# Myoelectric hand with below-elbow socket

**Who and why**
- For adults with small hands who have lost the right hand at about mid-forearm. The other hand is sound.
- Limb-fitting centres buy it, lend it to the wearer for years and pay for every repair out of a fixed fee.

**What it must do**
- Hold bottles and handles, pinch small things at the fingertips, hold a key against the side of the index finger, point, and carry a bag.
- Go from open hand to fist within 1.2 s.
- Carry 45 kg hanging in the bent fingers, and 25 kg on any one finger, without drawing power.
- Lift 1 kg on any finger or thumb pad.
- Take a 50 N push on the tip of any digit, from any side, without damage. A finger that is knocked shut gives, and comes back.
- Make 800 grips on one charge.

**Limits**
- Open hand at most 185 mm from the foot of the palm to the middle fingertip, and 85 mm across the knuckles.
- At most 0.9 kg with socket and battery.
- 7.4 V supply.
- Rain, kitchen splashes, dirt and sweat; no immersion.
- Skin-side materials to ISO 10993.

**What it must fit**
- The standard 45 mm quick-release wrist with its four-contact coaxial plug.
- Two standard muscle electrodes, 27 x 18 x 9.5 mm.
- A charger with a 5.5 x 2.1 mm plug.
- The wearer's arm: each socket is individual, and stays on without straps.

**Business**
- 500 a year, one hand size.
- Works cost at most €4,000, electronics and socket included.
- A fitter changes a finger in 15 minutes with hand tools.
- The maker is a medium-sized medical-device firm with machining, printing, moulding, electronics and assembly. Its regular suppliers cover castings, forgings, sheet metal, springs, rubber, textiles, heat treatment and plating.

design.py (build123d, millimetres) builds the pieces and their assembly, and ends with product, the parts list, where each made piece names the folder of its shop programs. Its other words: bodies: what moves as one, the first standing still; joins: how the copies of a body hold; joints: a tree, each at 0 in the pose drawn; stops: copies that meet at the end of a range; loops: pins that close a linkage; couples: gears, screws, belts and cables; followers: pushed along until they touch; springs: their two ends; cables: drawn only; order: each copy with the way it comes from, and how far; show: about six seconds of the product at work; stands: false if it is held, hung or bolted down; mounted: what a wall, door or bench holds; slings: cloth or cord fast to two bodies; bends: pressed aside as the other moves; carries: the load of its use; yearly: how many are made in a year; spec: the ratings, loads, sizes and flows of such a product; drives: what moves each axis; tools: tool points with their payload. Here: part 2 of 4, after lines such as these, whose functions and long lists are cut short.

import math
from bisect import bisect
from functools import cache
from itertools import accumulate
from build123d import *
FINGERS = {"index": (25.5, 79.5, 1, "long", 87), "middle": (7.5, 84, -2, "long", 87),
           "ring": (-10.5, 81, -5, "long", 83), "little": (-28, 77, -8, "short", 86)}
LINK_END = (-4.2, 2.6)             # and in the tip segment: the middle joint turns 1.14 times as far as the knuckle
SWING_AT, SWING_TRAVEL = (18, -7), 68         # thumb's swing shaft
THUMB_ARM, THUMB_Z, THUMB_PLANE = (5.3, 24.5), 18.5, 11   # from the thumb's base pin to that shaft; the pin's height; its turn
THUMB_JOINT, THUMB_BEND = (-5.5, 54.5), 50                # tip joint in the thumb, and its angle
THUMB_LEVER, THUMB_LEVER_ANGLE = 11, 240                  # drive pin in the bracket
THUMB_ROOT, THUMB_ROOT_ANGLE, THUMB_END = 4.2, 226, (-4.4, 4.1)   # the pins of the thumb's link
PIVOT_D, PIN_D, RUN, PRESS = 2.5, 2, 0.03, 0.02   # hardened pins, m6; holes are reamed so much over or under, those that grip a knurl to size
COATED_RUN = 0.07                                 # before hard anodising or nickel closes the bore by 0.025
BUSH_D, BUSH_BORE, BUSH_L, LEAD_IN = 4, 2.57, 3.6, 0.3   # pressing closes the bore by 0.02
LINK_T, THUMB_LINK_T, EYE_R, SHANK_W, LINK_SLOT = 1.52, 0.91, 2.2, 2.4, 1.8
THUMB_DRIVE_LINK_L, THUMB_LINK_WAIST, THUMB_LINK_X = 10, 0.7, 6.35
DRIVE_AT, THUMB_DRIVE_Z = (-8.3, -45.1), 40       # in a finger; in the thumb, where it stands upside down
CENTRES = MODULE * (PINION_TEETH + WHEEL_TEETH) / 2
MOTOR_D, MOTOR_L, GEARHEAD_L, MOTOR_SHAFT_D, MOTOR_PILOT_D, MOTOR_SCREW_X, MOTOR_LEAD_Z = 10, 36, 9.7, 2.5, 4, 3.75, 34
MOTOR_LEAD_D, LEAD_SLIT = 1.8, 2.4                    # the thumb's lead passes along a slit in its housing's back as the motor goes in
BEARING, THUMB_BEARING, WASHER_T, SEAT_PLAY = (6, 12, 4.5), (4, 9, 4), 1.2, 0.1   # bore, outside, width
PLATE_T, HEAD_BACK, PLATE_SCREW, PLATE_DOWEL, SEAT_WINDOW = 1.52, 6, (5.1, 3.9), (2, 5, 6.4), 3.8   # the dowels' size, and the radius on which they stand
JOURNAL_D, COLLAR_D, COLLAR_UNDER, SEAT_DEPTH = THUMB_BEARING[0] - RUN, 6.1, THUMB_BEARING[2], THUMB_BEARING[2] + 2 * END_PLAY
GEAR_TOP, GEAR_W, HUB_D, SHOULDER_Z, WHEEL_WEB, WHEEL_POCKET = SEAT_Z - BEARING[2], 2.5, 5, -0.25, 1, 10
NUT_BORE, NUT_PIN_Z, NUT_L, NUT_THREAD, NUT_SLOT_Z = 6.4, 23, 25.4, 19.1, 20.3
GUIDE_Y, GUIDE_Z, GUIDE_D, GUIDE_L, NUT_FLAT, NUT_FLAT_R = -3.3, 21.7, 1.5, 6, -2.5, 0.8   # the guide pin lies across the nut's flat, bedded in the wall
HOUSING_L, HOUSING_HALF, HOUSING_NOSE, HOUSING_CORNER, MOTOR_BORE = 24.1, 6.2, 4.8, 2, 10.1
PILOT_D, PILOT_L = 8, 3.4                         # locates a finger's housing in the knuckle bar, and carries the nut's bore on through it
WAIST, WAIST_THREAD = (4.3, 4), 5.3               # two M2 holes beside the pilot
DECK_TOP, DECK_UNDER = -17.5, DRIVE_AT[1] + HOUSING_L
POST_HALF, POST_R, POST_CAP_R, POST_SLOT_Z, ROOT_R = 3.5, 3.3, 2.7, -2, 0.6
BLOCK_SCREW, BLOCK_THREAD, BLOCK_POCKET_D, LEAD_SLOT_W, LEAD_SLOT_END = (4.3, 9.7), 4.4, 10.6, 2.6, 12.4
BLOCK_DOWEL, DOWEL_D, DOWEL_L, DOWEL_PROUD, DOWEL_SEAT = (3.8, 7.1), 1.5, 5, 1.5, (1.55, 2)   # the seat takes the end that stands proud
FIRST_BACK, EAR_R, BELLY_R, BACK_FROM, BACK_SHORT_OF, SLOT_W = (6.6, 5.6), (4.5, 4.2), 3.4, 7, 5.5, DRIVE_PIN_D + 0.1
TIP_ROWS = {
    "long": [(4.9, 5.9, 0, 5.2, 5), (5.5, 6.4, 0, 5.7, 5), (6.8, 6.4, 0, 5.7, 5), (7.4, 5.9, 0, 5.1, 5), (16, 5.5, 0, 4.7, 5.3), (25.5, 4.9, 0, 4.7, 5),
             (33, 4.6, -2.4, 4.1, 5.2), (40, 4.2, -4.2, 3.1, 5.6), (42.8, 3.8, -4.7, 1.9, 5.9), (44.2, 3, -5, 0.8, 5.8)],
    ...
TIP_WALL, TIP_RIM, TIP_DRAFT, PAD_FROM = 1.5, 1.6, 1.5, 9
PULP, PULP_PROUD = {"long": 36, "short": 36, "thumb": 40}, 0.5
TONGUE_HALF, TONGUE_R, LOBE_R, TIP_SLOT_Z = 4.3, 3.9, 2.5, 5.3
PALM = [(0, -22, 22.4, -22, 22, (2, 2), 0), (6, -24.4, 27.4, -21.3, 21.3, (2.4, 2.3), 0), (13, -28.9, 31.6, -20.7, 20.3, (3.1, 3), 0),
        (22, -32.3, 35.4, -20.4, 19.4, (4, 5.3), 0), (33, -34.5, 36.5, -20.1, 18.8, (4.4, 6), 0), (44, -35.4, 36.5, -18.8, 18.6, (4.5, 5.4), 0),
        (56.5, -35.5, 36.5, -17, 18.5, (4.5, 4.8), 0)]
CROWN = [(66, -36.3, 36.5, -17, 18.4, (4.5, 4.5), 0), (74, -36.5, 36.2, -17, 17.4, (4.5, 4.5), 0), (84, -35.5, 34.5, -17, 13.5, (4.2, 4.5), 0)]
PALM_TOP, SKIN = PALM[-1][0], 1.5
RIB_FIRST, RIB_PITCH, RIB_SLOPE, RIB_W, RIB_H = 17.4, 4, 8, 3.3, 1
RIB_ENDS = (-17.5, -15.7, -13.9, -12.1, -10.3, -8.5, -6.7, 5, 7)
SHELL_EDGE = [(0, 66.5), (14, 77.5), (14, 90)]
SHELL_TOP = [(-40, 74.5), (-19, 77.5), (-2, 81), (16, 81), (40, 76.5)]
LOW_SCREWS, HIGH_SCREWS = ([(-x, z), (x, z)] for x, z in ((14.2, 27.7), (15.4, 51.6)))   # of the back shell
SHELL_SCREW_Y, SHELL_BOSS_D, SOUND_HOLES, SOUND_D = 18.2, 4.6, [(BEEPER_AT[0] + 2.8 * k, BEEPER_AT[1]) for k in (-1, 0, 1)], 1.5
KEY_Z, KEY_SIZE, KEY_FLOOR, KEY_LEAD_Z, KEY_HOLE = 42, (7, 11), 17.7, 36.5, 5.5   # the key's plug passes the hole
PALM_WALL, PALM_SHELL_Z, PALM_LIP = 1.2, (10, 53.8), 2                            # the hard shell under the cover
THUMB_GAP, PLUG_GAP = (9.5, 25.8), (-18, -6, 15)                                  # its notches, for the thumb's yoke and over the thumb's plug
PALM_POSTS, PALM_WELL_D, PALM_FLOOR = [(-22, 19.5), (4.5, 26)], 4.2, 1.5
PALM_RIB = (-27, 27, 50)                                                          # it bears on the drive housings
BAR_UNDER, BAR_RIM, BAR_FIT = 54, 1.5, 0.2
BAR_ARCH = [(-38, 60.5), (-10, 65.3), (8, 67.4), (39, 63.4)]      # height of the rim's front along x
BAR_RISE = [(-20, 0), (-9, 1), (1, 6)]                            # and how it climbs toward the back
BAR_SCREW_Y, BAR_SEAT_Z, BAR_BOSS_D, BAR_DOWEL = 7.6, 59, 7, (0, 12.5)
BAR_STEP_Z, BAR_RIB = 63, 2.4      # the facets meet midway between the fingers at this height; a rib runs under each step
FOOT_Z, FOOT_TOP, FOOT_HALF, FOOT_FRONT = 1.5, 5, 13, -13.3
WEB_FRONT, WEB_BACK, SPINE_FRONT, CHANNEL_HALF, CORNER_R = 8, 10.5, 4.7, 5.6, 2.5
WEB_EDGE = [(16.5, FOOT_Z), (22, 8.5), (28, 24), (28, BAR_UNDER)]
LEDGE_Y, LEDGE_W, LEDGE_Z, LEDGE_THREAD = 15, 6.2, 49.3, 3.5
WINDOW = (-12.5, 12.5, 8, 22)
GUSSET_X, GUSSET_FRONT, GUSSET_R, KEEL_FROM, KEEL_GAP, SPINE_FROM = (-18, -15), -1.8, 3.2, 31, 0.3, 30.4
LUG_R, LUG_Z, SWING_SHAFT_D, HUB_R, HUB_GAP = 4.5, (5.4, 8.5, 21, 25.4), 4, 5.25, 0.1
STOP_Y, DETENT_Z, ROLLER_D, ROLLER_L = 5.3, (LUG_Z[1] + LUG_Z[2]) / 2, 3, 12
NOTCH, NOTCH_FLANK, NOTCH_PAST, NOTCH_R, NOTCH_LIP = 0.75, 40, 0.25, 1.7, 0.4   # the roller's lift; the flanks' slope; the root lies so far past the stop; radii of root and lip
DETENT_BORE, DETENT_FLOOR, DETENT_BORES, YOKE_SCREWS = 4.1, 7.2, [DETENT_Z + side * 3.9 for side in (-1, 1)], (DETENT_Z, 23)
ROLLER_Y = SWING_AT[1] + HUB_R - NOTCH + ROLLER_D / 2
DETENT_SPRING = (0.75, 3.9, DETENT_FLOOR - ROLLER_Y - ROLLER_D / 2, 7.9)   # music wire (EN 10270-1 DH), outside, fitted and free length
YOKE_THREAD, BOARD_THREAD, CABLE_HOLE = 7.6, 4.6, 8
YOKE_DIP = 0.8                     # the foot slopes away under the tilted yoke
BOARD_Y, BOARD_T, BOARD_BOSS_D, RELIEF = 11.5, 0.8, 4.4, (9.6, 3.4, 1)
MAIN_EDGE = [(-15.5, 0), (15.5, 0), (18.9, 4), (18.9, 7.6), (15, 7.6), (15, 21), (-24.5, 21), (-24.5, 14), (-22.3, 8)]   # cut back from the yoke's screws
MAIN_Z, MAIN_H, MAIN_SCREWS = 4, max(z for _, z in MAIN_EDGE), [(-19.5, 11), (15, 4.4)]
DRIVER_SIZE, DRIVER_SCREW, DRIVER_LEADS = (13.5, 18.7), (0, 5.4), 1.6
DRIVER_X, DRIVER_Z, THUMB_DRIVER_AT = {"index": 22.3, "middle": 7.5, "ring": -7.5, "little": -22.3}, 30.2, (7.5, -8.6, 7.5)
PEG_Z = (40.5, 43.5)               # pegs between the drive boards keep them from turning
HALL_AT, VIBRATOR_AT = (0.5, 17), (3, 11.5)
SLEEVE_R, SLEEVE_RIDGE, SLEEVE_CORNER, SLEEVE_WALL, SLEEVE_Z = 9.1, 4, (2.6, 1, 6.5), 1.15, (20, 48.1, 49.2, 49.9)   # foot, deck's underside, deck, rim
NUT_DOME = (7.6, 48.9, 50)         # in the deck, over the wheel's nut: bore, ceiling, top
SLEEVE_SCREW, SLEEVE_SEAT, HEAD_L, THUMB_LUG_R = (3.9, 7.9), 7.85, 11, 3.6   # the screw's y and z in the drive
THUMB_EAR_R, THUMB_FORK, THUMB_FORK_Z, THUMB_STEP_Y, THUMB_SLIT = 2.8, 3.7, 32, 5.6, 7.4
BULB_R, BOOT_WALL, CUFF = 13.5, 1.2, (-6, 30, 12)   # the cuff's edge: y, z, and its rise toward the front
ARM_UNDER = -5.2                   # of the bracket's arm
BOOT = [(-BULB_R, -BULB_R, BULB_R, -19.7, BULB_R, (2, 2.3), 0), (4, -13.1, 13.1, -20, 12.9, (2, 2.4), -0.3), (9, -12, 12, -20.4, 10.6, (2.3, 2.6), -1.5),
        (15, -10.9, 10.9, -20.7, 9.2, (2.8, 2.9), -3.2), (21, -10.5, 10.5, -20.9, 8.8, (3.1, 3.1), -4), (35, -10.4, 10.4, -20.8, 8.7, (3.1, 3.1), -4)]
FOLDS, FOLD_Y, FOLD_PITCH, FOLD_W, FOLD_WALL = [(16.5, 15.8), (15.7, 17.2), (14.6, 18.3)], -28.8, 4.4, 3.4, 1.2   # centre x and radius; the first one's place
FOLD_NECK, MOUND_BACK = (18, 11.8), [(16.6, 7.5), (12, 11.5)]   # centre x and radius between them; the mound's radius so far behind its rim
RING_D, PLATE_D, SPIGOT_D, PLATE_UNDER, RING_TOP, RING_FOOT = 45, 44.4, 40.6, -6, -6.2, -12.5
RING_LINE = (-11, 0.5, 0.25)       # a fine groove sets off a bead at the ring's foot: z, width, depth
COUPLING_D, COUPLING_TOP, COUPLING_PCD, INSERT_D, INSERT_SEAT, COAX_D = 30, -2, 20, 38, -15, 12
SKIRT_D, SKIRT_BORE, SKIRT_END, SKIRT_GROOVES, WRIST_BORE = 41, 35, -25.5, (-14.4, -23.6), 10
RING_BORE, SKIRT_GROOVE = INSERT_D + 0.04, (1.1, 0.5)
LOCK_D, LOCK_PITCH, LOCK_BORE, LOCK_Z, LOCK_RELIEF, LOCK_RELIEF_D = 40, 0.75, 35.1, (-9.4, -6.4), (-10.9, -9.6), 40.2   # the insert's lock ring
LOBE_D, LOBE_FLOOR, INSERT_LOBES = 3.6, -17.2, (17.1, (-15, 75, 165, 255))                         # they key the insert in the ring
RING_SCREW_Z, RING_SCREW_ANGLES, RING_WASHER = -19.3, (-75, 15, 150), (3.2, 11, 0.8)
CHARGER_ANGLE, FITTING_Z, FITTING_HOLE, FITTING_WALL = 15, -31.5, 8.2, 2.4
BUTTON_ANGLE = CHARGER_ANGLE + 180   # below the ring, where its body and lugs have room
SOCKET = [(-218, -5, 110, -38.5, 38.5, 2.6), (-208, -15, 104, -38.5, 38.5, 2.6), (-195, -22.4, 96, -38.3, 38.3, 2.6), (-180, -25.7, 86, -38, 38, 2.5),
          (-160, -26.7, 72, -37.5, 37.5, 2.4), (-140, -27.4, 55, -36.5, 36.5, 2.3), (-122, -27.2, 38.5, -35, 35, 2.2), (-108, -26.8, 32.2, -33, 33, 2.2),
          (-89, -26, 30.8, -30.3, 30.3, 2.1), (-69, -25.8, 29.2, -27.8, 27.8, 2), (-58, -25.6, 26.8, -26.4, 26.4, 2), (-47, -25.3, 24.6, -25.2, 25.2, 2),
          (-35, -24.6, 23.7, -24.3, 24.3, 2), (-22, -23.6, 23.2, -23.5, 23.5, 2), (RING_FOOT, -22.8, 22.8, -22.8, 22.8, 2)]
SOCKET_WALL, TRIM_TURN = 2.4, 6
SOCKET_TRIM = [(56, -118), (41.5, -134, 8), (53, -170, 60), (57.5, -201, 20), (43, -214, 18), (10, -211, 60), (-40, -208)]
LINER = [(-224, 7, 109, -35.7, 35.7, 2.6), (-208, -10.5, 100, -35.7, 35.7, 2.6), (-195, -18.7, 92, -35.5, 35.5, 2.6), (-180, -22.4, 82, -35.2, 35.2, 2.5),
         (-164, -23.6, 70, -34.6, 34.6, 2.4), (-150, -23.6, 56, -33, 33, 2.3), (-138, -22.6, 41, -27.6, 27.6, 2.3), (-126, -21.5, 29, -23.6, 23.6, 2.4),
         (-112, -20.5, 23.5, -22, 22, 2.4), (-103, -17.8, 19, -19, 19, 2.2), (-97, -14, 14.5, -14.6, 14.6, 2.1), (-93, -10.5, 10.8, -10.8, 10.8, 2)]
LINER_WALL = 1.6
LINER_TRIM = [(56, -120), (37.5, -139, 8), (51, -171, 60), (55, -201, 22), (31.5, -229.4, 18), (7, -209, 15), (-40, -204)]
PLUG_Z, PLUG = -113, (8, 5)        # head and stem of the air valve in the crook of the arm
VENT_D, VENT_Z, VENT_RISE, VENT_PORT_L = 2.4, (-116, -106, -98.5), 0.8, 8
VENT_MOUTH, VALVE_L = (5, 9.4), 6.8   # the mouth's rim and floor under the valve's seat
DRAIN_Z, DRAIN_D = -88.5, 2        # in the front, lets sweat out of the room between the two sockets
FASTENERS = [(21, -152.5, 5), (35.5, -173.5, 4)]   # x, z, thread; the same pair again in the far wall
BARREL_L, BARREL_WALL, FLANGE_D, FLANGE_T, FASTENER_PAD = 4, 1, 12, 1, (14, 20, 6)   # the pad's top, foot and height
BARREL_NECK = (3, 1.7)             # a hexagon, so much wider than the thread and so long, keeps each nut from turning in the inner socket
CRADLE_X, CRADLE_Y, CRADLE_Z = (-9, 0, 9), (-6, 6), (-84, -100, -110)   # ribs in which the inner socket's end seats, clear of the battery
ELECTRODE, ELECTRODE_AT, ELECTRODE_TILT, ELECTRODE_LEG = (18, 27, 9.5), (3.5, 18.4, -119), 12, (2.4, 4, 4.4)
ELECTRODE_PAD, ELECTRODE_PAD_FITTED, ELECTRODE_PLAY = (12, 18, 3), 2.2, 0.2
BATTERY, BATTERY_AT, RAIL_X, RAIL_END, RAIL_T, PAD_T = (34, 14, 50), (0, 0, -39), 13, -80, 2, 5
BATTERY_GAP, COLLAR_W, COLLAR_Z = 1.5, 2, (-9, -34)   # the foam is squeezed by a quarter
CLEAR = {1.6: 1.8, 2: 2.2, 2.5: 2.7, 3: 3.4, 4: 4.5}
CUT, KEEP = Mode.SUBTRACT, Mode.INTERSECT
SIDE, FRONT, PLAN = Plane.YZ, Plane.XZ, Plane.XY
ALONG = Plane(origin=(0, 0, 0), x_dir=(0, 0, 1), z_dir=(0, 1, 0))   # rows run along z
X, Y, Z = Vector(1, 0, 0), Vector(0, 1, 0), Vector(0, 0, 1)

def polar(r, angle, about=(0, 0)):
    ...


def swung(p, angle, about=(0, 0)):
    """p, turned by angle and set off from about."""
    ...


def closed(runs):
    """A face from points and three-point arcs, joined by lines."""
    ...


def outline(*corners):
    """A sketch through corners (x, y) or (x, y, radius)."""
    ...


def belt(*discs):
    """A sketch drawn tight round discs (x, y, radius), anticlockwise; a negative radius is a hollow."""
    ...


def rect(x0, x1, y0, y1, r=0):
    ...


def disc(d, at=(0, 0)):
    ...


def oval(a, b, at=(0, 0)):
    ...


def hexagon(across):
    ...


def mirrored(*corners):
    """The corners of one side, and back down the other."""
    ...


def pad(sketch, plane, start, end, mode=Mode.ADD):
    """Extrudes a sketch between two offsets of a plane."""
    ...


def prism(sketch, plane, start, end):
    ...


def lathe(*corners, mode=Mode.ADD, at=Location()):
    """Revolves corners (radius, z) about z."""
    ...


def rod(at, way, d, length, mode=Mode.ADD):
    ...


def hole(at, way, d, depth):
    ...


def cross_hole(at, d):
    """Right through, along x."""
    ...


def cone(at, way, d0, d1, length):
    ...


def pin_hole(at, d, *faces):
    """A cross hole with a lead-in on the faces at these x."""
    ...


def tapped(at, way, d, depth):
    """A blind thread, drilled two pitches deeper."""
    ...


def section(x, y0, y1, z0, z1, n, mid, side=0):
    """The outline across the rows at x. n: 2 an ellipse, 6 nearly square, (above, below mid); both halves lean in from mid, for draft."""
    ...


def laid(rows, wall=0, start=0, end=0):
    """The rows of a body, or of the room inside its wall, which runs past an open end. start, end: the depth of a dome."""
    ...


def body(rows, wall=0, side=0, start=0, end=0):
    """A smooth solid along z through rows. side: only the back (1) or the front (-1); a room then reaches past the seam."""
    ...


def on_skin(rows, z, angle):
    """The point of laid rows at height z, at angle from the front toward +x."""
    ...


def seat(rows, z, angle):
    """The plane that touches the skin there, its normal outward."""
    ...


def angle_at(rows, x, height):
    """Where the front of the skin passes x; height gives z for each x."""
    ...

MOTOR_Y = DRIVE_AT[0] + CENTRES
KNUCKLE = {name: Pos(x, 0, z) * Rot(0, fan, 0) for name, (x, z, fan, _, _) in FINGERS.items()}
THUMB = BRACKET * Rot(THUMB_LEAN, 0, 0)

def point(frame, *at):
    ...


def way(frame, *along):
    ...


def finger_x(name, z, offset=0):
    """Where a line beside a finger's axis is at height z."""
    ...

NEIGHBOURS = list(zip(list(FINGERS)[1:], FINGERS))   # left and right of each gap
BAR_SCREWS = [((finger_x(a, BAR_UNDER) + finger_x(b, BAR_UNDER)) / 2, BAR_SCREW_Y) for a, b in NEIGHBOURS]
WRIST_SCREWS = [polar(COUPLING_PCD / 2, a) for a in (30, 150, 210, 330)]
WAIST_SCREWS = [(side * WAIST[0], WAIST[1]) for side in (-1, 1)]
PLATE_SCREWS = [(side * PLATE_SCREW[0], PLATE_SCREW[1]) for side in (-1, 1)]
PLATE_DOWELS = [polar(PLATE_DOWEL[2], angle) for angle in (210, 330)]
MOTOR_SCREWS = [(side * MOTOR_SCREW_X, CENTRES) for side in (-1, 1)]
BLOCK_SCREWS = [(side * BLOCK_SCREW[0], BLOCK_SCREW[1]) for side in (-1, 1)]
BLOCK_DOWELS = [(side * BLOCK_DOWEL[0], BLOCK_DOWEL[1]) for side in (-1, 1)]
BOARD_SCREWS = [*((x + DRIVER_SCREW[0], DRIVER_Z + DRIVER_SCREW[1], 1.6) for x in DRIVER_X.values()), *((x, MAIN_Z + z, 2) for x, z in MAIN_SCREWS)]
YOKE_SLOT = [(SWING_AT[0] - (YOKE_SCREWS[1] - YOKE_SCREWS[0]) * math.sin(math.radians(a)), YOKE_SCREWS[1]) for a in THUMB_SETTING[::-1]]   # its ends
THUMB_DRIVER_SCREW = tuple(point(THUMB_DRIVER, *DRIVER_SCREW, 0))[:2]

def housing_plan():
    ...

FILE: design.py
# ---------------------------------------------------------------- tip segments and their pads
def tip_section(row, wall=0, rim=TIP_RIM):
    """A ridge between two facets, with draft both ways from the parting; or the hollow under it, which widens toward the pad."""
    z, half, mid, back, _ = row
    half, back, lean = half - wall, back - wall, math.tan(math.radians(TIP_DRAFT))
    foot = half + (lean if wall else -lean) * rim
    corners = [(foot, mid - rim), *([] if wall else [(half, mid)]), (half - lean * 0.35 * back, mid + 0.35 * back, 0.4 * back), (0.33 * half, mid + back, 0.3 * back)]
    return (Pos(0, 0, z) * outline(*mirrored(*corners))).outer_wire()


def tip_skin(rows):
    return Solid.make_loft([tip_section(row) for row in rows], ruled=True)


def tip_hollow(size, wall=TIP_WALL, rim=TIP_RIM + 1):
    rows = TIP_ROWS[size][4:8]
    first, end = (PAD_FROM + 1, *rows[0][1:]), rows[-1][0]
    return Solid.make_loft([tip_section(row, wall, rim) for row in (first, *rows[1:])], ruled=True) & prism(
        outline((-20, PAD_FROM + 1), (20, PAD_FROM + 2), (20, end - 1), (-20, end)), SIDE, -10, 10)


def drafted(half, sign=1):
    """A band across x that narrows both ways from the parting (or widens)."""
    lean = sign * 10 * math.tan(math.radians(0.8))
    return outline(*mirrored((half - lean, -10), (half, 0), (half - lean, 10)))


def tip_root(end, r, half):
    return prism(belt((0, 0, r), (r, PAD_FROM - 2, 0), (-TIP_RIM + 0.4, PAD_FROM - 0.3, 0), (*end, LOBE_R)), SIDE, -10, 10) & prism(drafted(half), PLAN, -10, 20)


@cache
def tip_moulding(size):
    with BuildPart() as part:
        add(tip_skin(TIP_ROWS[size]))
        if size == "thumb":
            add(tip_root(THUMB_END, EAR_R[1], HOUSING_HALF - 0.1))
            pad(drafted(THUMB_FORK, -1), PLAN, -10, TIP_SLOT_Z, CUT)
        else:
            add(tip_root(LINK_END, TONGUE_R, TONGUE_HALF))
            add(prism(drafted(LINK_SLOT / 2, -1), PLAN, -10, 10) & prism(outline((-9, -9), (9, -9), (9, 4.7), (0, 4.7), (-1, TIP_SLOT_Z), (-9, TIP_SLOT_Z + 0.3)), SIDE, -5, 5), mode=CUT)
        add(tip_hollow(size), mode=CUT)
    return part.part


def make_tip_segment(size="long"):
    with BuildPart() as part:
        add(tip_moulding(size))
        cross_hole((0, 0), PIVOT_D if size == "thumb" else BUSH_D)
        cross_hole(THUMB_END if size == "thumb" else LINK_END, PIN_D)
    return part.part


def make_short_tip_segment():
    return make_tip_segment("short")


def make_thumb_tip():
    return make_tip_segment("thumb")


def pulp(size):
    """The plane of a pad's flat; the thumb's is skewed to face the fingers squarely."""
    z, _, mid, _, _ = TIP_ROWS[size][-1]
    return Plane(Pos(0, mid - TIP_RIM - PULP_PROUD, z + PULP_PROUD) * Rot(0, 0, -THUMB_PLANE if size == "thumb" else 0) * Rot(PULP[size], 0, 0))


def make_finger_pad(size="long"):
    """A rounded cushion on the tip segment's rim, with a tongue that fills its hollow."""
    rows, sections = TIP_ROWS[size][4:], []
    end = (rows[-1][0] + PULP_PROUD, rows[-1][1] - PULP_PROUD, *rows[-1][2:])
    for z, half, mid, _, deep in ((PAD_FROM + 0.4, rows[0][1] - 0.3, 0, 0, TIP_RIM + 1), (PAD_FROM + 2, *rows[0][1:]), *rows, end):
        y, bulge = mid - TIP_RIM, deep - TIP_RIM
        arc = [(half * math.cos(t), y - bulge * math.sin(t) ** 0.85, z) for t in (math.pi * k / 8 for k in range(1, 8))]
        sections.append(Wire([Edge.make_spline([(half, y, z), *arc, (-half, y, z)]), Edge.make_line((-half, y, z), (half, y, z))]))
    with BuildPart() as part:
        add(Solid.make_loft(sections, ruled=True))
        pad(disc(30), pulp(size), 0, 10, CUT)
        add(tip_hollow(size, TIP_WALL + 0.05, TIP_RIM + 0.5))
    return part.part


def make_short_finger_pad():
    return make_finger_pad("short")


def make_thumb_pad():
    return make_finger_pad("thumb")


# ================================================================ the thumb
def thumb_head():
    """The housing's head fills the front of the sleeve, which is screwed to its sides."""
    return (Pos(0, CENTRES) * sleeve_plan(SLEEVE_R - SLEEVE_SEAT)) & rect(-SLEEVE_R, SLEEVE_R, -20, HEAD_BACK)


def thumb_housing_side():
    back = CENTRES + HOUSING_HALF + 1
    return belt((-6, 0, 0), (back, 0, 0), (back, THUMB_FORK_Z - 2, 0), (CENTRES, THUMB_DRIVE_Z, THUMB_EAR_R), (2, MOTOR_L + 1.5, -5), (THUMB_STEP_Y, THUMB_FORK_Z - 2, 0), (THUMB_STEP_Y, HOUSING_L, 0), (-6, HOUSING_L, 0))


def seat_window():
    """Opens the bearing's seat to the motor's bore, where the two nearly meet."""
    return belt((0, 0, SEAT_WINDOW / 2), (0, CENTRES, SEAT_WINDOW / 2))


def make_thumb_housing():
    """Open toward the gear plate, with the bearing's seat in its head, and drawn out along the motor into two ears for the base pin."""
    seat, bore, (dowel, dowel_l, _) = (THUMB_BEARING[1] + SEAT_PLAY) / 2, NUT_BORE / 2, PLATE_DOWEL
    with BuildPart() as part:
        pad(housing_plan(), PLAN, 0, THUMB_DRIVE_Z + THUMB_EAR_R)
        pad(thumb_housing_side(), SIDE, -10, 10, KEEP)
        pad(thumb_head(), PLAN, 0, HEAD_L)
        pad(rect(-THUMB_FORK, THUMB_FORK, 0, 20), PLAN, THUMB_FORK_Z, 50, CUT)
        hole((0, CENTRES, 0), Z, MOTOR_BORE, MOTOR_L + 0.3)
        pad(rect(-LEAD_SLIT / 2, LEAD_SLIT / 2, CENTRES, 20), PLAN, 0, THUMB_FORK_Z, CUT)
        lathe((0, 0), (seat + 0.2, 0), (seat, 0.2), (seat, SEAT_DEPTH), (bore, SEAT_DEPTH), (bore, HOUSING_L), (0, HOUSING_L), mode=CUT)
        pad(seat_window(), PLAN, 0, SEAT_DEPTH, CUT)
        cross_hole((GUIDE_Y, GUIDE_Z), GUIDE_D)
        pin_hole((CENTRES, THUMB_DRIVE_Z), PIVOT_D - PRESS, HOUSING_HALF)
        for at in PLATE_SCREWS:
            tapped((*at, 0), Z, 2, WAIST_THREAD)
        for at in PLATE_DOWELS:
            hole((*at, 0), Z, dowel + RUN, dowel_l)
            hole((*at, 0), Z, dowel - 0.2, HEAD_L)
        for side in (-1, 1):
            tapped((side * SLEEVE_SEAT, *SLEEVE_SCREW), -side * X, 1.6, 4)
    return part.part


def plate_holes():
    """For the screws."""
    return [*((CLEAR[2], at) for at in PLATE_SCREWS), *((CLEAR[1.6], at) for at in MOTOR_SCREWS)]


def plate_bores():
    """For the wheel's hub, which runs in it, the motor's pilot and the dowels."""
    return [(HUB_D, (0, 0)), (MOTOR_PILOT_D + RUN, (0, CENTRES)), *((PLATE_DOWEL[0], at) for at in PLATE_DOWELS)]


def make_gear_plate():
    """Carries the thumb's motor and wheel and shuts its bearing in; two dowels hold it in line with the nut's bore."""
    with BuildPart() as part:
        pad(housing_plan(), PLAN, 0, PLATE_T)
        pad(thumb_head(), PLAN, 0, PLATE_T)
        for d, at in (*plate_holes(), *plate_bores()):
            hole((*at, 0), Z, d, PLATE_T)
    return part.part


def sleeve_plan(inset=0):
    """Flat sides, and two facets that meet in a ridge before the wheel."""
    x, y, r = SLEEVE_CORNER
    front = [(*polar((SLEEVE_R - edge) / math.cos(math.radians(30)), angle, (0, -CENTRES)), edge - inset) for angle, edge in ((210, r), (270, SLEEVE_RIDGE), (330, r))]
    return belt(*front, (x, y, r - inset), (-x, y, r - inset))


def sleeve_lug():
    y, deck = THUMB_JOINT[0], SLEEVE_Z[2]
    return belt((y - THUMB_LUG_R - 1, deck, 0), (y + THUMB_LUG_R, deck, 0), (*THUMB_JOINT, THUMB_LUG_R))


def sleeve_horn():
    deck = SLEEVE_Z[2]
    return outline((-16, deck), (THUMB_JOINT[0], deck), (THUMB_JOINT[0], deck + 3.4), (-14.5, deck + 3.4, 2))


@cache
def sleeve_casting():
    """The bare metal of the thumb: a sleeve over its drive, with the tip's lug on its deck."""
    (foot, under, deck, rim), (dome, ceiling, top) = SLEEVE_Z, NUT_DOME
    with BuildPart() as part:
        pad(sleeve_plan(), PLAN, foot, rim)
        pad(sleeve_plan(SLEEVE_WALL), PLAN, foot, under, CUT)
        pad(sleeve_plan(SLEEVE_WALL), PLAN, deck, rim, CUT)
        fillet([e for e in part.edges().filter_by(Plane.XY) if under - 0.01 < e.center().Z < deck + 0.01], ROOT_R)
        pad(sleeve_lug(), SIDE, -POST_HALF, POST_HALF)
        pad(sleeve_horn(), SIDE, -1.2, 1.2)
        add(cone((0, -CENTRES, deck), Z, dome + 3, dome + 1.4, top - deck))
        hole((0, -CENTRES, under), Z, dome, ceiling - under)
        pad(sleeve_plan(SLEEVE_WALL) & rect(THUMB_LINK_X - 0.4, 10, -3, 3.4), PLAN, under - 1, rim, CUT)
    return part.part


def make_thumb_sleeve():
    with BuildPart() as part:
        add(sleeve_casting())
        pin_hole(THUMB_JOINT, BUSH_D, POST_HALF, -POST_HALF)
        cross_hole((SLEEVE_SCREW[0] - CENTRES, THUMB_DRIVE_Z - SLEEVE_SCREW[1]), CLEAR[1.6])
    return part.part


HUB_Z = (LUG_Z[1] + HUB_GAP - THUMB_Z, LUG_Z[2] - HUB_GAP - THUMB_Z)
NOTCH_ANGLES = (90 - THUMB_PLANE, 90 - THUMB_PLANE - SWING_TRAVEL)   # in the bracket: facing the fingers, beside them
MAGNET_AT, MAGNET_X = (THUMB_ARM[1] + 2.5, HALL_AT[1] - THUMB_Z), swung((STOP_Y, 5), NOTCH_ANGLES[0], THUMB_ARM)[0]


def bracket_plan():
    """The arm, and a hub with two flats that stop its swing on the yoke."""
    first, second = NOTCH_ANGLES
    flat = lambda angle, along: swung((STOP_Y, along), angle, THUMB_ARM)
    left = flat(first, 5)
    return closed([[(-POST_HALF, -12)], [(POST_HALF, -12)], [(POST_HALF, 13)], [flat(second, -4.5)], [flat(second, -1)],
                   [polar(HUB_R, second, THUMB_ARM), polar(HUB_R, (first + second) / 2, THUMB_ARM), polar(HUB_R, first, THUMB_ARM)],
                   [flat(first, 1)], [left], [(left[0], THUMB_ARM[1] - 2)], [(-POST_HALF, 13)]])


def notched_plan():
    """With a V notch for each end of the swing."""
    cos, sin = polar(1, NOTCH_FLANK)
    root, plan = ROLLER_Y - SWING_AT[1] - (ROLLER_D / 2 + NOTCH_PAST * sin) / cos, bracket_plan()
    notch = outline((0, 0, NOTCH_R), polar(4, NOTCH_FLANK - 90), polar(4, 90 - NOTCH_FLANK))
    for angle, side in zip(NOTCH_ANGLES, (1, -1)):
        plan = (plan - Pos(*THUMB_ARM) * Rot(0, 0, angle) * Pos(root, side * NOTCH_PAST) * notch).face()
    return plan.fillet_2d(NOTCH_LIP, plan.vertices().sort_by_distance(polar(HUB_R, sum(NOTCH_ANGLES) / 2, THUMB_ARM))[:2])


def bracket_side():
    high = HUB_Z[1]
    return belt((0, 0, 3.6), (*polar(THUMB_LEVER, THUMB_LEVER_ANGLE), 2.3), (2.2, ARM_UNDER - 4, -4), (35, ARM_UNDER, 0), (35, high, 0), (5.5, high + 4, -4))


def make_thumb_bracket():
    with BuildPart() as part:
        pad(notched_plan(), PLAN, -14, 6)
        pad(bracket_side(), SIDE, -10, 20, KEEP)
        pad(notched_plan() & disc(2 * HUB_R, THUMB_ARM), PLAN, HUB_Z[0], ARM_UNDER)
        pad(Rot(0, 0, THUMB_LEVER_ANGLE) * rect(THUMB_SLIT, THUMB_LEVER + 4, -8, 8), SIDE, -LINK_SLOT / 2, LINK_SLOT / 2, CUT)
        hole((*THUMB_ARM, HUB_Z[0]), Z, SWING_SHAFT_D + COATED_RUN, 20)
        pin_hole((0, 0), BUSH_D, POST_HALF, -POST_HALF)
        cross_hole(polar(THUMB_ROOT, THUMB_ROOT_ANGLE), PIN_D)
        cross_hole(polar(THUMB_LEVER, THUMB_LEVER_ANGLE), PIVOT_D + COATED_RUN)
        hole((MAGNET_X - 1, *MAGNET_AT), X, 3.1, 2)
    return part.part


@cache
def boot(wall=0):
    """The cover's smooth bulge round the thumb, from the first fold to the cuff; or what lies so deep under its outside, up to the sleeve."""
    y, z, rise = CUFF
    end = Plane(THUMB * (Pos(0, 0, SLEEVE_Z[0]) if wall else Pos(0, y, z) * Rot(-rise, 0, 0)))
    return (THUMB * body(BOOT, wall, start=BULB_R)).cut(prism(disc(90), end, 0, 20), prism(disc(200), FRONT, 0, -FOLD_Y - 0.3))


# ================================================================ the palm
@cache
def palm_body(wall=0, side=0):
    return body(PALM, wall, side)


@cache
def shell_body(wall=0):
    return body(PALM + CROWN, wall, 1)


def palm_rib(k):
    """A round bead along the skin, with a rounded end toward the thumb."""
    rows, height = laid(PALM), lambda x: RIB_FIRST + k * RIB_PITCH + (x - PALM[-1][1]) * math.tan(math.radians(RIB_SLOPE))
    last = angle_at(rows, RIB_ENDS[k], height)
    skin = [seat(rows, height(on_skin(rows, height(-30), a).X), a) for a in (-86 + (last + 86) * i / 80 for i in range(81))]
    run = [0, *accumulate((b.origin - a.origin).length for a, b in zip(skin, skin[1:]))]

    def bead(s, size=1):
        j = min(bisect(run, s), len(run) - 1)
        along = (skin[j].origin - skin[j - 1].origin).normalized()
        at = Plane(origin=skin[j - 1].origin + along * (s - run[j - 1]), x_dir=skin[j].z_dir.cross(along), z_dir=along)
        w = size * RIB_W / 2
        return (at * closed([[(w, -0.3), (0, size * RIB_H), (-w, -0.3)], [(-w, -0.8)], [(w, -0.8)]])).outer_wire()

    return [Solid.make_loft([bead(run[-1] * i / 11, 1 if i else 0.45) for i in range(12)]),
            Solid.make_loft([bead(run[-1] + s, size) for s, size in ((0, 1), (0.6, 0.92), (1.1, 0.72), (1.45, 0.4))])]


@cache
def folds(wall=0):
    """The bellows round the thumb's root, or what lies so deep under its outside. Its walls are flat, so that slides can leave them."""
    half, (neck_x, neck_r) = FOLD_W / 2 - wall, FOLD_NECK
    up = lambda x, k: Pos(x, FOLD_Y + k * FOLD_PITCH, THUMB_Z)
    rings = []
    for k, (x, r) in enumerate(FOLDS):
        if k < len(FOLDS) - 1:
            profile = closed([[(0, -half)], [polar(half, a, (r - FOLD_W / 2, 0)) for a in (-90, 0, 90)], [(0, half)]])
        else:
            (r1, y1), (r2, y2) = MOUND_BACK
            profile = outline((0, -half), (r - 1.2 * wall, -half, half), (r1 - 0.9 * wall, y1 - wall / 2, 3 - wall), (r2 - wall / 2, y2 - wall), (0, y2 - wall))
        rings.append(up(x, k) * Solid.revolve(profile, 360, Axis.Y))
    bellows = (up(neck_x, 0) * prism(disc(2 * (neck_r - wall)), FRONT, (1 - len(FOLDS)) * FOLD_PITCH, 0)).fuse(*rings).solid()
    return bellows.fillet(0.4 + wall, [e for e in bellows.edges().filter_by(GeomType.CIRCLE) if abs(e.radius - neck_r + wall) < 0.001])


@cache
def make_palm_cover():
    """Palm, bellows and boot are one closed skin. Its cuff is bonded round the thumb's sleeve; the mound and the corner behind it lie free, and fold as the thumb swings."""
    with BuildPart() as part:
        add(palm_body(0, -1))
        add(folds())
        add(boot())
        for room in (palm_body(SKIN, -1), folds(FOLD_WALL), boot(BOOT_WALL), THUMB * prism(sleeve_plan(), PLAN, SLEEVE_Z[0] - 0.2, SLEEVE_Z[1])):
            add(room, mode=CUT)
        add([solid for k in range(len(RIB_ENDS)) for solid in palm_rib(k)], clean=False)
        hole((0, 0, -1), Z, SPIGOT_D + 0.1, FOOT_Z + 1.1)
    return part.part


@cache
def palm_core(wall=0):
    """What the palm shell's outside encloses, or what lies so deep under it."""
    return Solid.make_loft([ALONG * section(*r[:6], PALM_LIP + 0.5 * wall, -1) for r in laid(PALM, SKIN + BAR_FIT + wall)])


def palm_posts(wall=0):
    """The wells for the palm shell's screws, or the posts round them."""
    foot, d = WEB_FRONT - PALM_FLOOR * (1 - wall / PALM_WALL), PALM_WELL_D + 2 * wall
    return [cone((x, foot, z), -Y, d, d + 0.6, 30) for x, z in PALM_POSTS]

@cache
def make_palm_shell():
    """Backs the cover and shuts the gears in; its edges reach in behind the seam with the back shell"""
    (foot, top), (gap_x, gap_z), (left, right, plug), (x0, x1, z) = PALM_SHELL_Z, THUMB_GAP, PLUG_GAP, PALM_RIB
    nose = DRIVE_AT[0] - HOUSING_NOSE - 0.1
    rib = prism(outline((nose, z - 0.5), (nose, z + 0.5), (-20, z + 0.7), (-20, z - 0.7)), SIDE, x0, x1)
    with BuildPart() as part:
        add(palm_core())
        add([post & prism(rect(-40, 40, 0, WEB_FRONT), PLAN, foot, top) for post in palm_posts(PALM_WALL)])
        add(palm_core(PALM_WALL).cut(*palm_posts(PALM_WALL), rib), mode=CUT)
        pad(outline((-40, foot), (left, foot, 1), (left, plug, 3), (right, plug, 3), (right, foot, 1), (gap_x, foot, 3), (gap_x, gap_z, 2), (40, gap_z), (40, top), (-40, top)),
            FRONT, -WEB_BACK, 30, KEEP)
        add(palm_posts(), mode=CUT)
        for at in PALM_POSTS:
            pad(disc(CLEAR[2], at), FRONT, -WEB_FRONT, PALM_FLOOR - WEB_FRONT, CUT)
    return part.part


SHELL_SEATS = [(x, y, z) for y, screws in ((WEB_BACK, LOW_SCREWS), (LEDGE_Y, HIGH_SCREWS)) for x, z in screws]


def shell_parting():
    """All that lies before the back shell's rim."""
    return prism(outline((-40, -20), (0, -20), *SHELL_EDGE, (-40, SHELL_EDGE[-1][1])), SIDE, -60, 60)


def shell_inside():
    """Screw bosses, and the floor under the key."""
    return [*(cone((x, y, z), Y, SHELL_BOSS_D, SHELL_BOSS_D + 0.3, SHELL_SCREW_Y - 0.4 - y) for x, y, z in SHELL_SEATS),
            Solid.make_loft([(FRONT.offset(-y) * oval(KEY_SIZE[0] + more, KEY_SIZE[1] + more, (0, KEY_Z))).outer_wire() for y, more in ((KEY_FLOOR - 1.3, 0.6), (KEY_FLOOR, 1.2))])]


def shell_outside():
    """Countersunk holes, the beeper's holes, the key's recess and the hole for its lead."""
    screws = [tool for x, y, z in SHELL_SEATS for tool in (cone((x, y, z), Y, CLEAR[2], CLEAR[2] + 0.2, 10), cone((x, SHELL_SCREW_Y - 1.24, z), Y, 2, 4.6, 1.3),
                                                           cone((x, SHELL_SCREW_Y + 0.06, z), Y, 4.6, 4.8, 3))]
    return [*screws, *(cone((x, LEDGE_Y + 1, z), Y, SOUND_D, SOUND_D + 0.15, 6) for x, z in SOUND_HOLES),
            prism(oval(KEY_SIZE[0] + 0.15, KEY_SIZE[1] + 0.15, (0, KEY_Z)), FRONT, -25, -KEY_FLOOR), cone((0, KEY_FLOOR - 1.3, KEY_LEAD_Z), Y, KEY_HOLE, KEY_HOLE + 0.1, 2)]


@cache
def make_back_shell():
    with BuildPart() as part:
        add(shell_body())
        add(shell_body(SKIN), mode=CUT)
        pad(outline(*SHELL_EDGE, (-5, SHELL_EDGE[-1][1]), (-5, SHELL_EDGE[0][1] - 4)), SIDE, -60, 60, CUT)
        pad(outline(SHELL_TOP[0], *((*p, 40) for p in SHELL_TOP[1:-1]), SHELL_TOP[-1], (40, 95), (-40, 95)), FRONT, -25, 5, CUT)
        add(shell_inside())
        for tool in shell_outside():
            add(tool, mode=CUT)
        hole((0, 0, -1), Z, SPIGOT_D + 0.1, FOOT_Z + 1.1)
    return part.part


def bar_plan(inset=0, side=0):
    _, x0, x1, y0, y1, n, mid = PALM[-1]
    return Face(ALONG * section(0, x0 + inset, x1 - inset, y0 + inset, y1 - inset, n, mid, side))


def bar_strips():
    """From x, to x: the part of the bar that each finger stands on."""
    edges = [45, *((finger_x(a, BAR_STEP_Z) + finger_x(b, BAR_STEP_Z)) / 2 for a, b in NEIGHBOURS), -45]
    return {name: (x0, x1) for name, x1, x0 in zip(FINGERS, edges, edges[1:])}


def deck(level, to):
    """What lies between the four facets at that level under the knuckles and height to."""
    corners = []
    for name, (x0, x1) in bar_strips().items():
        at, slope = point(KNUCKLE[name], 0, 0, level), math.tan(math.radians(FINGERS[name][2]))
        corners += [(x, at.Z - (x - at.X) * slope) for x in (x1, x0)]
    return prism(outline(*corners, (-45, to), (45, to)), FRONT, -30, 30)


def bar_hollow():
    """The room for the drives. Each screw's boss runs on between two of them as a rib to the front wall, and carries the fingers' load."""
    room, boss, rib = deck(DECK_UNDER, 40) & prism(bar_plan(SKIN + BAR_FIT + 1.2), PLAN, 40, 90), BAR_BOSS_D / 2, BAR_RIB / 2
    plan = outline(*mirrored((rib, -30), (rib, -4.2, 4), (boss, -0.8, 3.4), (boss, 12)))
    return room.cut(*(prism(Pos(*at) * plan, PLAN, BAR_UNDER, 90) for at in BAR_SCREWS))


def lead_slots():
    """Each motor's lead goes down behind its finger."""
    return [belt(*((finger_x(name, at.position.Z + (DECK_TOP + DECK_UNDER) / 2), y, LEAD_SLOT_W / 2) for y in (MOTOR_Y + MOTOR_D / 2 - 1, LEAD_SLOT_END))) for name, at in KNUCKLE.items()]


@cache
def bar_body():
    """A tray with a facet for each finger; the cover and the back shell lie on its spigot. The cutter's radii in its inner corners, 1.5 at most, are not drawn"""
    with BuildPart() as part:
        pad(bar_plan(0, -1), PLAN, PALM_TOP, 80)
        add(Solid.make_loft([(SIDE.offset(x) * outline(*((y, z + rise) for y, rise in BAR_RISE), (1, 50), (-20, 50))).outer_wire() for x, z in BAR_ARCH]), mode=KEEP)
        add(deck(DECK_TOP, 95) & prism(bar_plan(BAR_RIM), PLAN, 40, 95), mode=CUT)
        add(deck(DECK_TOP, 40) & prism(bar_plan(SKIN + BAR_FIT), PLAN, BAR_UNDER, 90))
        add(bar_hollow(), mode=CUT)
        for slot in lead_slots():
            pad(slot, PLAN, BAR_UNDER, 80, CUT)
        for at in BAR_SCREWS:
            hole((*at, BAR_SEAT_Z), Z, 4.8, 20)
    return part.part


def deck_holes():
    """Through each facet, for the motor, the housing's screws and the block's dowels."""
    return [(MOTOR_D + 0.3, (0, MOTOR_Y)), *((CLEAR[2], (x, y + DRIVE_AT[0])) for x, y in WAIST_SCREWS), *((DOWEL_D, at) for at in BLOCK_DOWELS)]


@cache
def make_knuckle_bar():
    with BuildPart() as part:
        add(bar_body())
        for at in KNUCKLE.values():
            for d, spot in (*deck_holes(), (PILOT_D, (0, DRIVE_AT[0]))):
                hole(point(at, *spot, DECK_UNDER), way(at, 0, 0, 1), d, DECK_TOP - DECK_UNDER)
            for spot in BLOCK_SCREWS:
                tapped(point(at, *spot, DECK_TOP), way(at, 0, 0, -1), 2, BLOCK_THREAD)
        for at in BAR_SCREWS:
            hole((*at, BAR_UNDER), Z, CLEAR[2.5], BAR_SEAT_Z - BAR_UNDER)
        hole((*BAR_DOWEL, BAR_UNDER), Z, *DOWEL_SEAT)
    return part.part


def chassis_front():
    return outline(*mirrored(*WEB_EDGE))


def chassis_foot():
    return rect(-FOOT_HALF, FOOT_HALF, FOOT_Z, FOOT_TOP)


def chassis_heel():
    """The foot's full width, and the keel that rises from it, between two drives, to the knuckle bar; it carries the hook load."""
    (x0, x1), half, (a, b) = GUSSET_X, WEB_EDGE[0][0], NEIGHBOURS[-1]
    left, right = ([(finger_x(name, z, side * (HOUSING_HALF + KEEL_GAP)), z) for z in (KEEL_FROM, BAR_UNDER)] for name, side in ((a, 1), (b, -1)))
    return outline((-half, FOOT_Z), (half, FOOT_Z), (half, FOOT_TOP - YOKE_DIP), (FOOT_HALF, FOOT_TOP), (x1, FOOT_TOP, GUSSET_R), *right, left[1], (*left[0], 7), (x0, WINDOW[3] - 4), (x0, FOOT_TOP - 1))


def chassis_window():
    return rect(*WINDOW, CORNER_R)


def chassis_spines():
    """Ribs between the motors; the knuckle bar is screwed to their ends."""
    return [outline(*((finger_x(a, z, CHANNEL_HALF), z) for z in (BAR_UNDER, SPINE_FROM)), *((finger_x(b, z, -CHANNEL_HALF), z) for z in (SPINE_FROM, BAR_UNDER))) for a, b in NEIGHBOURS]


def chassis_ledges():
    """The knuckle bar leans on them when a load hangs in the fingers."""
    return [rect(x - LEDGE_W / 2, x + LEDGE_W / 2, LEDGE_Z, BAR_UNDER) for x in (0, *(x for x, _ in HIGH_SCREWS))]


def chassis_pegs():
    places, half = sorted(DRIVER_X.values()), DRIVER_SIZE[0] / 2 + 0.1
    return [rect(left + half, right - half, *PEG_Z) for left, right in zip(places, places[1:])]


def yoke_slot():
    return belt(*((*end, CLEAR[2.5] / 2) for end in YOKE_SLOT))


def chassis_reliefs():
    """Under the soldered ends of each drive board's lead."""
    (w, h, _), z = RELIEF, DRIVER_Z + DRIVER_LEADS
    return [belt(*((x + side * (w - h) / 2, z - 0.3, h / 2) for side in (-1, 1))) for x in DRIVER_X.values()]


def lug_plan():
    x, y = SWING_AT
    return belt((x, y, LUG_R), (x + LUG_R, WEB_FRONT, 0), (x - LUG_R, WEB_FRONT, 0))


def roller_slot():
    """It guides the roller's middle, and widens for the cutter at both ends."""
    x, half, wide, end = SWING_AT[0], ROLLER_D / 2 + 0.04, DETENT_BORE / 2 + 0.35, ROLLER_L / 2 + 0.15
    return [rect(x - half, x + half, *DETENT_BORES), *(rect(x - wide, x + wide, DETENT_Z + z0, DETENT_Z + z1, 1.6) for z0, z1 in ((-end, 3.8 - end), (end - 3.8, end)))]


ROLLER_FLOOR = ROLLER_Y + ROLLER_D / 2 + NOTCH + 0.2


def make_thumb_yoke():
    """Two lugs for the swing shaft; between them the face that stops the bracket, with the detent roller's slot and the bores for its springs."""
    x, y = SWING_AT
    with BuildPart() as part:
        pad(lug_plan(), PLAN, LUG_Z[0], LUG_Z[3])
        pad(rect(y - 10, y + STOP_Y, LUG_Z[1], LUG_Z[2]), SIDE, 0, 30, CUT)
        hole((x, y, LUG_Z[0]), Z, SWING_SHAFT_D - PRESS, LUG_Z[3])
        for slot in roller_slot():
            pad(slot, FRONT, -ROLLER_FLOOR, -y, CUT)
        for z in DETENT_BORES:
            hole((x, y, z), Y, DETENT_BORE, DETENT_FLOOR - y)
        for z in YOKE_SCREWS:
            tapped((x, WEB_FRONT, z), -Y, 2.5, YOKE_THREAD)
    return part.part


def make_detent_spring():
    wire, outside, fitted, _ = DETENT_SPRING
    with BuildPart() as part:
        lathe((outside / 2 - wire, 0), (outside / 2, 0), (outside / 2, fitted), (outside / 2 - wire, fitted))
    return part.part


@cache
def make_chassis():
    """A ribbed web behind the drives, on a foot; the boards stand on its back."""
    with BuildPart() as part:
        pad(chassis_front(), FRONT, -WEB_BACK, -WEB_FRONT)
        for spine in chassis_spines():
            pad(spine, FRONT, -WEB_FRONT, -SPINE_FRONT)
        pad(chassis_heel(), FRONT, -WEB_FRONT, -GUSSET_FRONT)
        pad(chassis_foot(), FRONT, -GUSSET_FRONT, -FOOT_FRONT)
        pad(chassis_window(), FRONT, -WEB_BACK, -WEB_FRONT, CUT)
        for relief in chassis_reliefs():
            pad(relief, FRONT, -WEB_BACK, RELIEF[2] - WEB_BACK, CUT)
        for bx, bz, d in BOARD_SCREWS:
            rod((bx, WEB_BACK, bz), Y, BOARD_BOSS_D, BOARD_Y - WEB_BACK)
            tapped((bx, BOARD_Y, bz), -Y, d, BOARD_THREAD)
        for peg in chassis_pegs():
            pad(peg, FRONT, -BOARD_Y - BOARD_T, -WEB_BACK)
        for sx, sz in LOW_SCREWS + PALM_POSTS:
            tapped((sx, WEB_BACK, sz), -Y, 2, LEDGE_THREAD)
        for ledge in chassis_ledges():
            pad(ledge, FRONT, -LEDGE_Y, -WEB_BACK)
        for sx, sz in HIGH_SCREWS:
            tapped((sx, LEDGE_Y, sz), -Y, 2, LEDGE_THREAD)
        for at in BAR_SCREWS:
            tapped((*at, BAR_UNDER), -Z, 2.5, 6)
        hole((*BAR_DOWEL, BAR_UNDER), -Z, DOWEL_D, DOWEL_L - DOWEL_PROUD)
        for at in WRIST_SCREWS:
            hole((*at, FOOT_Z), Z, CLEAR[3], FOOT_TOP - FOOT_Z)
        hole((0, 0, FOOT_Z), Z, CABLE_HOLE, FOOT_TOP - FOOT_Z)
        hole((*THUMB_DRIVER_SCREW, FOOT_Z), Z, 1.6, FOOT_TOP - FOOT_Z)
        x, (low, high), (across, deep, _) = SWING_AT[0], YOKE_SCREWS, HEADS["ISO10642"][2.5]
        hole((x, WEB_BACK, low), -Y, CLEAR[2.5], WEB_BACK - WEB_FRONT)
        pad(yoke_slot(), FRONT, -WEB_BACK, -WEB_FRONT, CUT)
        pad(outline((WEB_BACK, high - across / 2), (WEB_BACK, high + across / 2), (WEB_BACK - deep, high + 1.25), (WEB_BACK - deep, high - 1.25)), SIDE, *(end for end, _ in YOKE_SLOT), CUT)
        for cx, cz in ((x, low), *YOKE_SLOT):
            add(cone((cx, WEB_BACK, cz), -Y, across, 2.5, deep), mode=CUT)
    return part.part


def make_main_board():
    """Its x runs against the hand's."""
    with BuildPart() as part:
        pad(outline(*((-x, z, 1.5) for x, z in reversed(MAIN_EDGE))), PLAN, 0, BOARD_T)
        for x, z in MAIN_SCREWS:
            hole((-x, z, 0), Z, CLEAR[2], BOARD_T)
    return part.part


def make_drive_board():
    w, length = DRIVER_SIZE
    with BuildPart() as part:
        pad(rect(-w / 2, w / 2, 0, length, 1), PLAN, 0, BOARD_T)
        hole((*DRIVER_SCREW, 0), Z, CLEAR[1.6], BOARD_T)
    return part.part


# ================================================================ the wrist
def radial(angle, z, r=0):
    """A plane that looks out from the forearm's axis, at angle from the front toward +x."""
    out = Vector(*polar(1, angle - 90), 0)
    return Plane(origin=out * r + Z * z, x_dir=Z.cross(out), z_dir=out)


WRIST_PLATE = [(WRIST_BORE / 2, COUPLING_TOP), (COUPLING_D / 2 + 0.05, COUPLING_TOP), (COUPLING_D / 2 + 0.05, PLATE_UNDER + LEAD_IN), (COUPLING_D / 2 + 0.05 + LEAD_IN, PLATE_UNDER),
               (PLATE_D / 2 - LEAD_IN, PLATE_UNDER), (PLATE_D / 2, PLATE_UNDER + LEAD_IN), (PLATE_D / 2, 0), (SPIGOT_D / 2, 0), (SPIGOT_D / 2, FOOT_Z - LEAD_IN),
               (SPIGOT_D / 2 - LEAD_IN, FOOT_Z), (WRIST_BORE / 2, FOOT_Z)]


def make_wrist_plate():
    with BuildPart() as part:
        lathe(*WRIST_PLATE)
        for at in WRIST_SCREWS:
            hole((*at, COUPLING_TOP), Z, CLEAR[3], FOOT_Z - COUPLING_TOP)
    return part.part


def insert_lobes(d):
    r, angles = INSERT_LOBES
    return [disc(d, polar(r, angle)) for angle in angles]


def make_lamination_ring():
    """Its grooved skirt is bonded into the socket; the quick-release insert is keyed in the step of its bore, under a threaded lock ring."""
    r, bore, lock, (low, high) = SKIRT_D / 2, RING_BORE / 2, LOCK_D / 2, LOCK_RELIEF
    groove = lambda out, z, wide, deep: ((out, z + wide / 2), (out - deep, z + wide / 2), (out - deep, z - wide / 2), (out, z - wide / 2))
    grooves = [p for z in SKIRT_GROOVES for p in groove(r, z, *SKIRT_GROOVE)]
    with BuildPart() as part:
        lathe((lock, RING_TOP), (RING_D / 2 - LEAD_IN, RING_TOP), (RING_D / 2, RING_TOP - LEAD_IN), *groove(RING_D / 2, *RING_LINE), (RING_D / 2, RING_FOOT), (r, RING_FOOT), *grooves,
              (r, SKIRT_END + 0.5), (r - 0.5, SKIRT_END), (SKIRT_BORE / 2, SKIRT_END), (SKIRT_BORE / 2, INSERT_SEAT), (bore, INSERT_SEAT),
              (bore, low - LEAD_IN), (bore + LEAD_IN, low), (LOCK_RELIEF_D / 2, low), (LOCK_RELIEF_D / 2, high), (lock, high))
        for lobe in insert_lobes(LOBE_D):
            pad(lobe, PLAN, LOBE_FLOOR, INSERT_SEAT, CUT)
        for angle in RING_SCREW_ANGLES:
            pad(disc(3), radial(angle, RING_SCREW_Z), 10, RING_D, CUT)
    return part.part


# ================================================================ the socket
SOCKET_SKIN = laid(SOCKET)
RING_SEAT_R, FITTING_SEAT_R = 22.3, 23
FASTENER_SEATS = [(seat(SOCKET_SKIN, z, 90 + side * (90 - angle_at(SOCKET_SKIN, x, lambda _: z))).offset(-0.25), d) for x, z, d in FASTENERS for side in (-1, 1)]
PLUG_SEAT = seat(SOCKET_SKIN, PLUG_Z, 90).offset(-0.3)
FASTENER_GRIP = (2.25, 4.1)        # to the inside of the outer and of the inner socket
ELECTRODE_SEATS = [Pos(ELECTRODE_AT[0], side * ELECTRODE_AT[1], ELECTRODE_AT[2]) * Rot(0, 0, 90 + 90 * side) * Rot(90 - ELECTRODE_TILT, 0, 0) for side in (-1, 1)]


def trim(corners):
    """What is cut away round the elbow."""
    pad(outline(*corners, (-40, -240), (150, -240), (150, corners[0][1])), FRONT.rotated((0, 0, TRIM_TURN)), -70, 70, CUT)


def battery_plan(more=0):
    w, t, _ = BATTERY
    return rect(-w / 2 - more, w / 2 + more, -t / 2 - more, t / 2 + more, 2 + more)


def battery_rails():
    """Three ribs on each side; the battery slides between the outer ones, and stops at the heads of the middle ones."""
    (_, y, z), pitch = BATTERY_AT, BATTERY[1] / 2 + BATTERY_GAP + RAIL_T / 2
    top = z + PAD_T
    rib = [(27, top + 14), (RAIL_X, top + 1.5), (RAIL_X, RAIL_END + 6), (RAIL_X + 6, RAIL_END), (35, RAIL_END), (35, top + 14)]
    return [prism(outline(*((side * u, v) for u, v in rib)), FRONT, k * pitch - y - RAIL_T / 2, k * pitch - y + RAIL_T / 2) for side in (-1, 1) for k in (-1, 0, 1)]


def liner_cradle():
    """Three ribs before and behind the battery's way in, and two on each side of it."""
    top, end, side_end = CRADLE_Z
    ribs = [*(prism(rect(-40, 40, end, top), SIDE, x - RAIL_T / 2, x + RAIL_T / 2) for x in CRADLE_X),
            *(prism(rect(x0, x1, side_end, top), FRONT, -y - RAIL_T / 2, -y + RAIL_T / 2) for x0, x1 in ((-40, -RAIL_X), (RAIL_X, 40)) for y in CRADLE_Y)]
    liner = body(LINER, -0.15)
    return [rib - liner for rib in ribs]


def electrode_pad_plan(more=0):
    w, length, _ = ELECTRODE_PAD
    return rect(-w / 2 - more, w / 2 + more, -length / 2 - more, length / 2 + more, 2 + more)


@cache
def make_outer_socket():
    backs = [prism(electrode_pad_plan(1), Plane(at), ELECTRODE[2] + ELECTRODE_PAD_FITTED, 20) for at in ELECTRODE_SEATS]
    with BuildPart() as part:
        add(body(SOCKET))
        add(body(SOCKET, SOCKET_WALL).cut(prism(disc(60), PLAN, SKIRT_END - 0.3, 0)).cut(*battery_rails(), *liner_cradle(), *backs), mode=CUT)
        pad(Pos(*BATTERY_AT[:2]) * battery_plan(BATTERY_GAP), PLAN, CRADLE_Z[-1] - 1, BATTERY_AT[2] + PAD_T, CUT)
        hole((0, 0, RING_FOOT), -Z, SKIRT_D + 0.2, RING_FOOT - SKIRT_END + 0.5)
        trim(SOCKET_TRIM)
        for at in (radial(angle, RING_SCREW_Z) for angle in RING_SCREW_ANGLES):
            pad(disc(CLEAR[3]), at, 15, 30, CUT)
            pad(disc(RING_WASHER[1] + 0.4), at, RING_SEAT_R, 30, CUT)
        for at in (radial(angle, FITTING_Z) for angle in (CHARGER_ANGLE, BUTTON_ANGLE)):
            pad(disc(12), at, FITTING_SEAT_R - FITTING_WALL, FITTING_SEAT_R - 0.5)
            pad(disc(12), at, FITTING_SEAT_R, 30, CUT)
            pad(disc(FITTING_HOLE), at, 15, 30, CUT)
        pad(disc(PLUG[0] + 0.4), PLUG_SEAT, 0, 3, CUT)
        pad(disc(PLUG[1]), PLUG_SEAT, -4, 0, CUT)
        lathe((0, -4), (DRAIN_D / 2, -4), (DRAIN_D / 2, -0.6), (DRAIN_D / 2 + 1.1, 0.5), (0, 0.5), mode=CUT, at=Location(seat(SOCKET_SKIN, DRAIN_Z, 0)))
        for at, d in FASTENER_SEATS:
            pad(disc(HEADS["ISO7380"][d][0] + 0.5), at, 0, 3, CUT)
            pad(disc(FASTENER_PAD[0] + 2), at, -4, -FASTENER_GRIP[0], CUT)
            pad(disc(d + 2 * BARREL_WALL + 0.1), at, -4, 0, CUT)
    return part.part


def vent_duct(wall=0):
    """The air's way along the inner socket's side, and its port through the wall near the end; or what stands so thick round them."""
    seats, d = [seat(laid(LINER), z, 90).offset(VENT_RISE) for z in VENT_Z], VENT_D + 2 * wall
    path = Edge.make_three_point_arc(*(at.origin for at in seats))
    return [Solid.sweep(Plane(origin=path @ 0, z_dir=path % 0) * disc(d), path), Pos(path @ 1) * Rot(90, 0, 0) * Solid.make_sphere(d / 2 + 0.2),
            Solid.make_cylinder(d / 2, VENT_PORT_L, Plane(origin=path @ 1, z_dir=-X))]


@cache
def make_inner_socket():
    (w, length, _), (leg_d, leg_l, leg_z), (rim, floor), play = ELECTRODE, ELECTRODE_LEG, VENT_MOUTH, ELECTRODE_PLAY
    with BuildPart() as part:
        add(body(LINER))
        for at in ELECTRODE_SEATS:
            pad(rect(-w / 2 - 1.8, w / 2 + 1.8, -length / 2 - leg_l, length / 2 + leg_l, 5), Plane(at), -2.5, leg_z + 0.6)
        for at, _ in FASTENER_SEATS:
            add(cone(at.offset(-FASTENER_GRIP[0]).origin, -at.z_dir, *FASTENER_PAD))
        add(vent_duct(LINER_WALL))
        pad(disc(PLUG[0]), PLUG_SEAT, -floor - 1, -rim)
        add(body(LINER, LINER_WALL) & prism(disc(300), PLAN, -240, LINER[-1][0] - LINER_WALL), mode=CUT)
        trim(LINER_TRIM)
        for at in ELECTRODE_SEATS:
            pad(rect(-w / 2 - play, w / 2 + play, -length / 2 - play, length / 2 + play, 3 + play), Plane(at), -8, 12, CUT)
            hole(point(at, 0, -length / 2 - leg_l - play, leg_z), way(at, 0, 1, 0), leg_d, length + 2 * (leg_l + play))
        for at, d in FASTENER_SEATS:
            pad(disc(FLANGE_D + 0.6), at, -8, -FASTENER_GRIP[1], CUT)
            pad(hexagon(d + BARREL_NECK[0] + 0.1), at, -8, 0, CUT)
        stem = PLUG[1] / 2
        lathe((0, -rim), (stem + 0.5, -rim), (stem, -rim - 0.5), (stem, -floor), (0, -floor), mode=CUT, at=Location(PLUG_SEAT))
        for bore in vent_duct():
            add(bore, mode=CUT)
    return part.part


def make_electrode_pad():
    with BuildPart() as part:
        pad(electrode_pad_plan(), PLAN, 0, ELECTRODE_PAD[2])
    return part.part


def pad_slot():
    return rect(-11, 11, -4, 4, 3)


def make_battery_pad():
    """One on each end of the battery; the leads pass through its slot."""
    with BuildPart() as part:
        pad(battery_plan(), PLAN, 0, PAD_T)
        pad(pad_slot(), PLAN, 0, PAD_T, CUT)
    return part.part
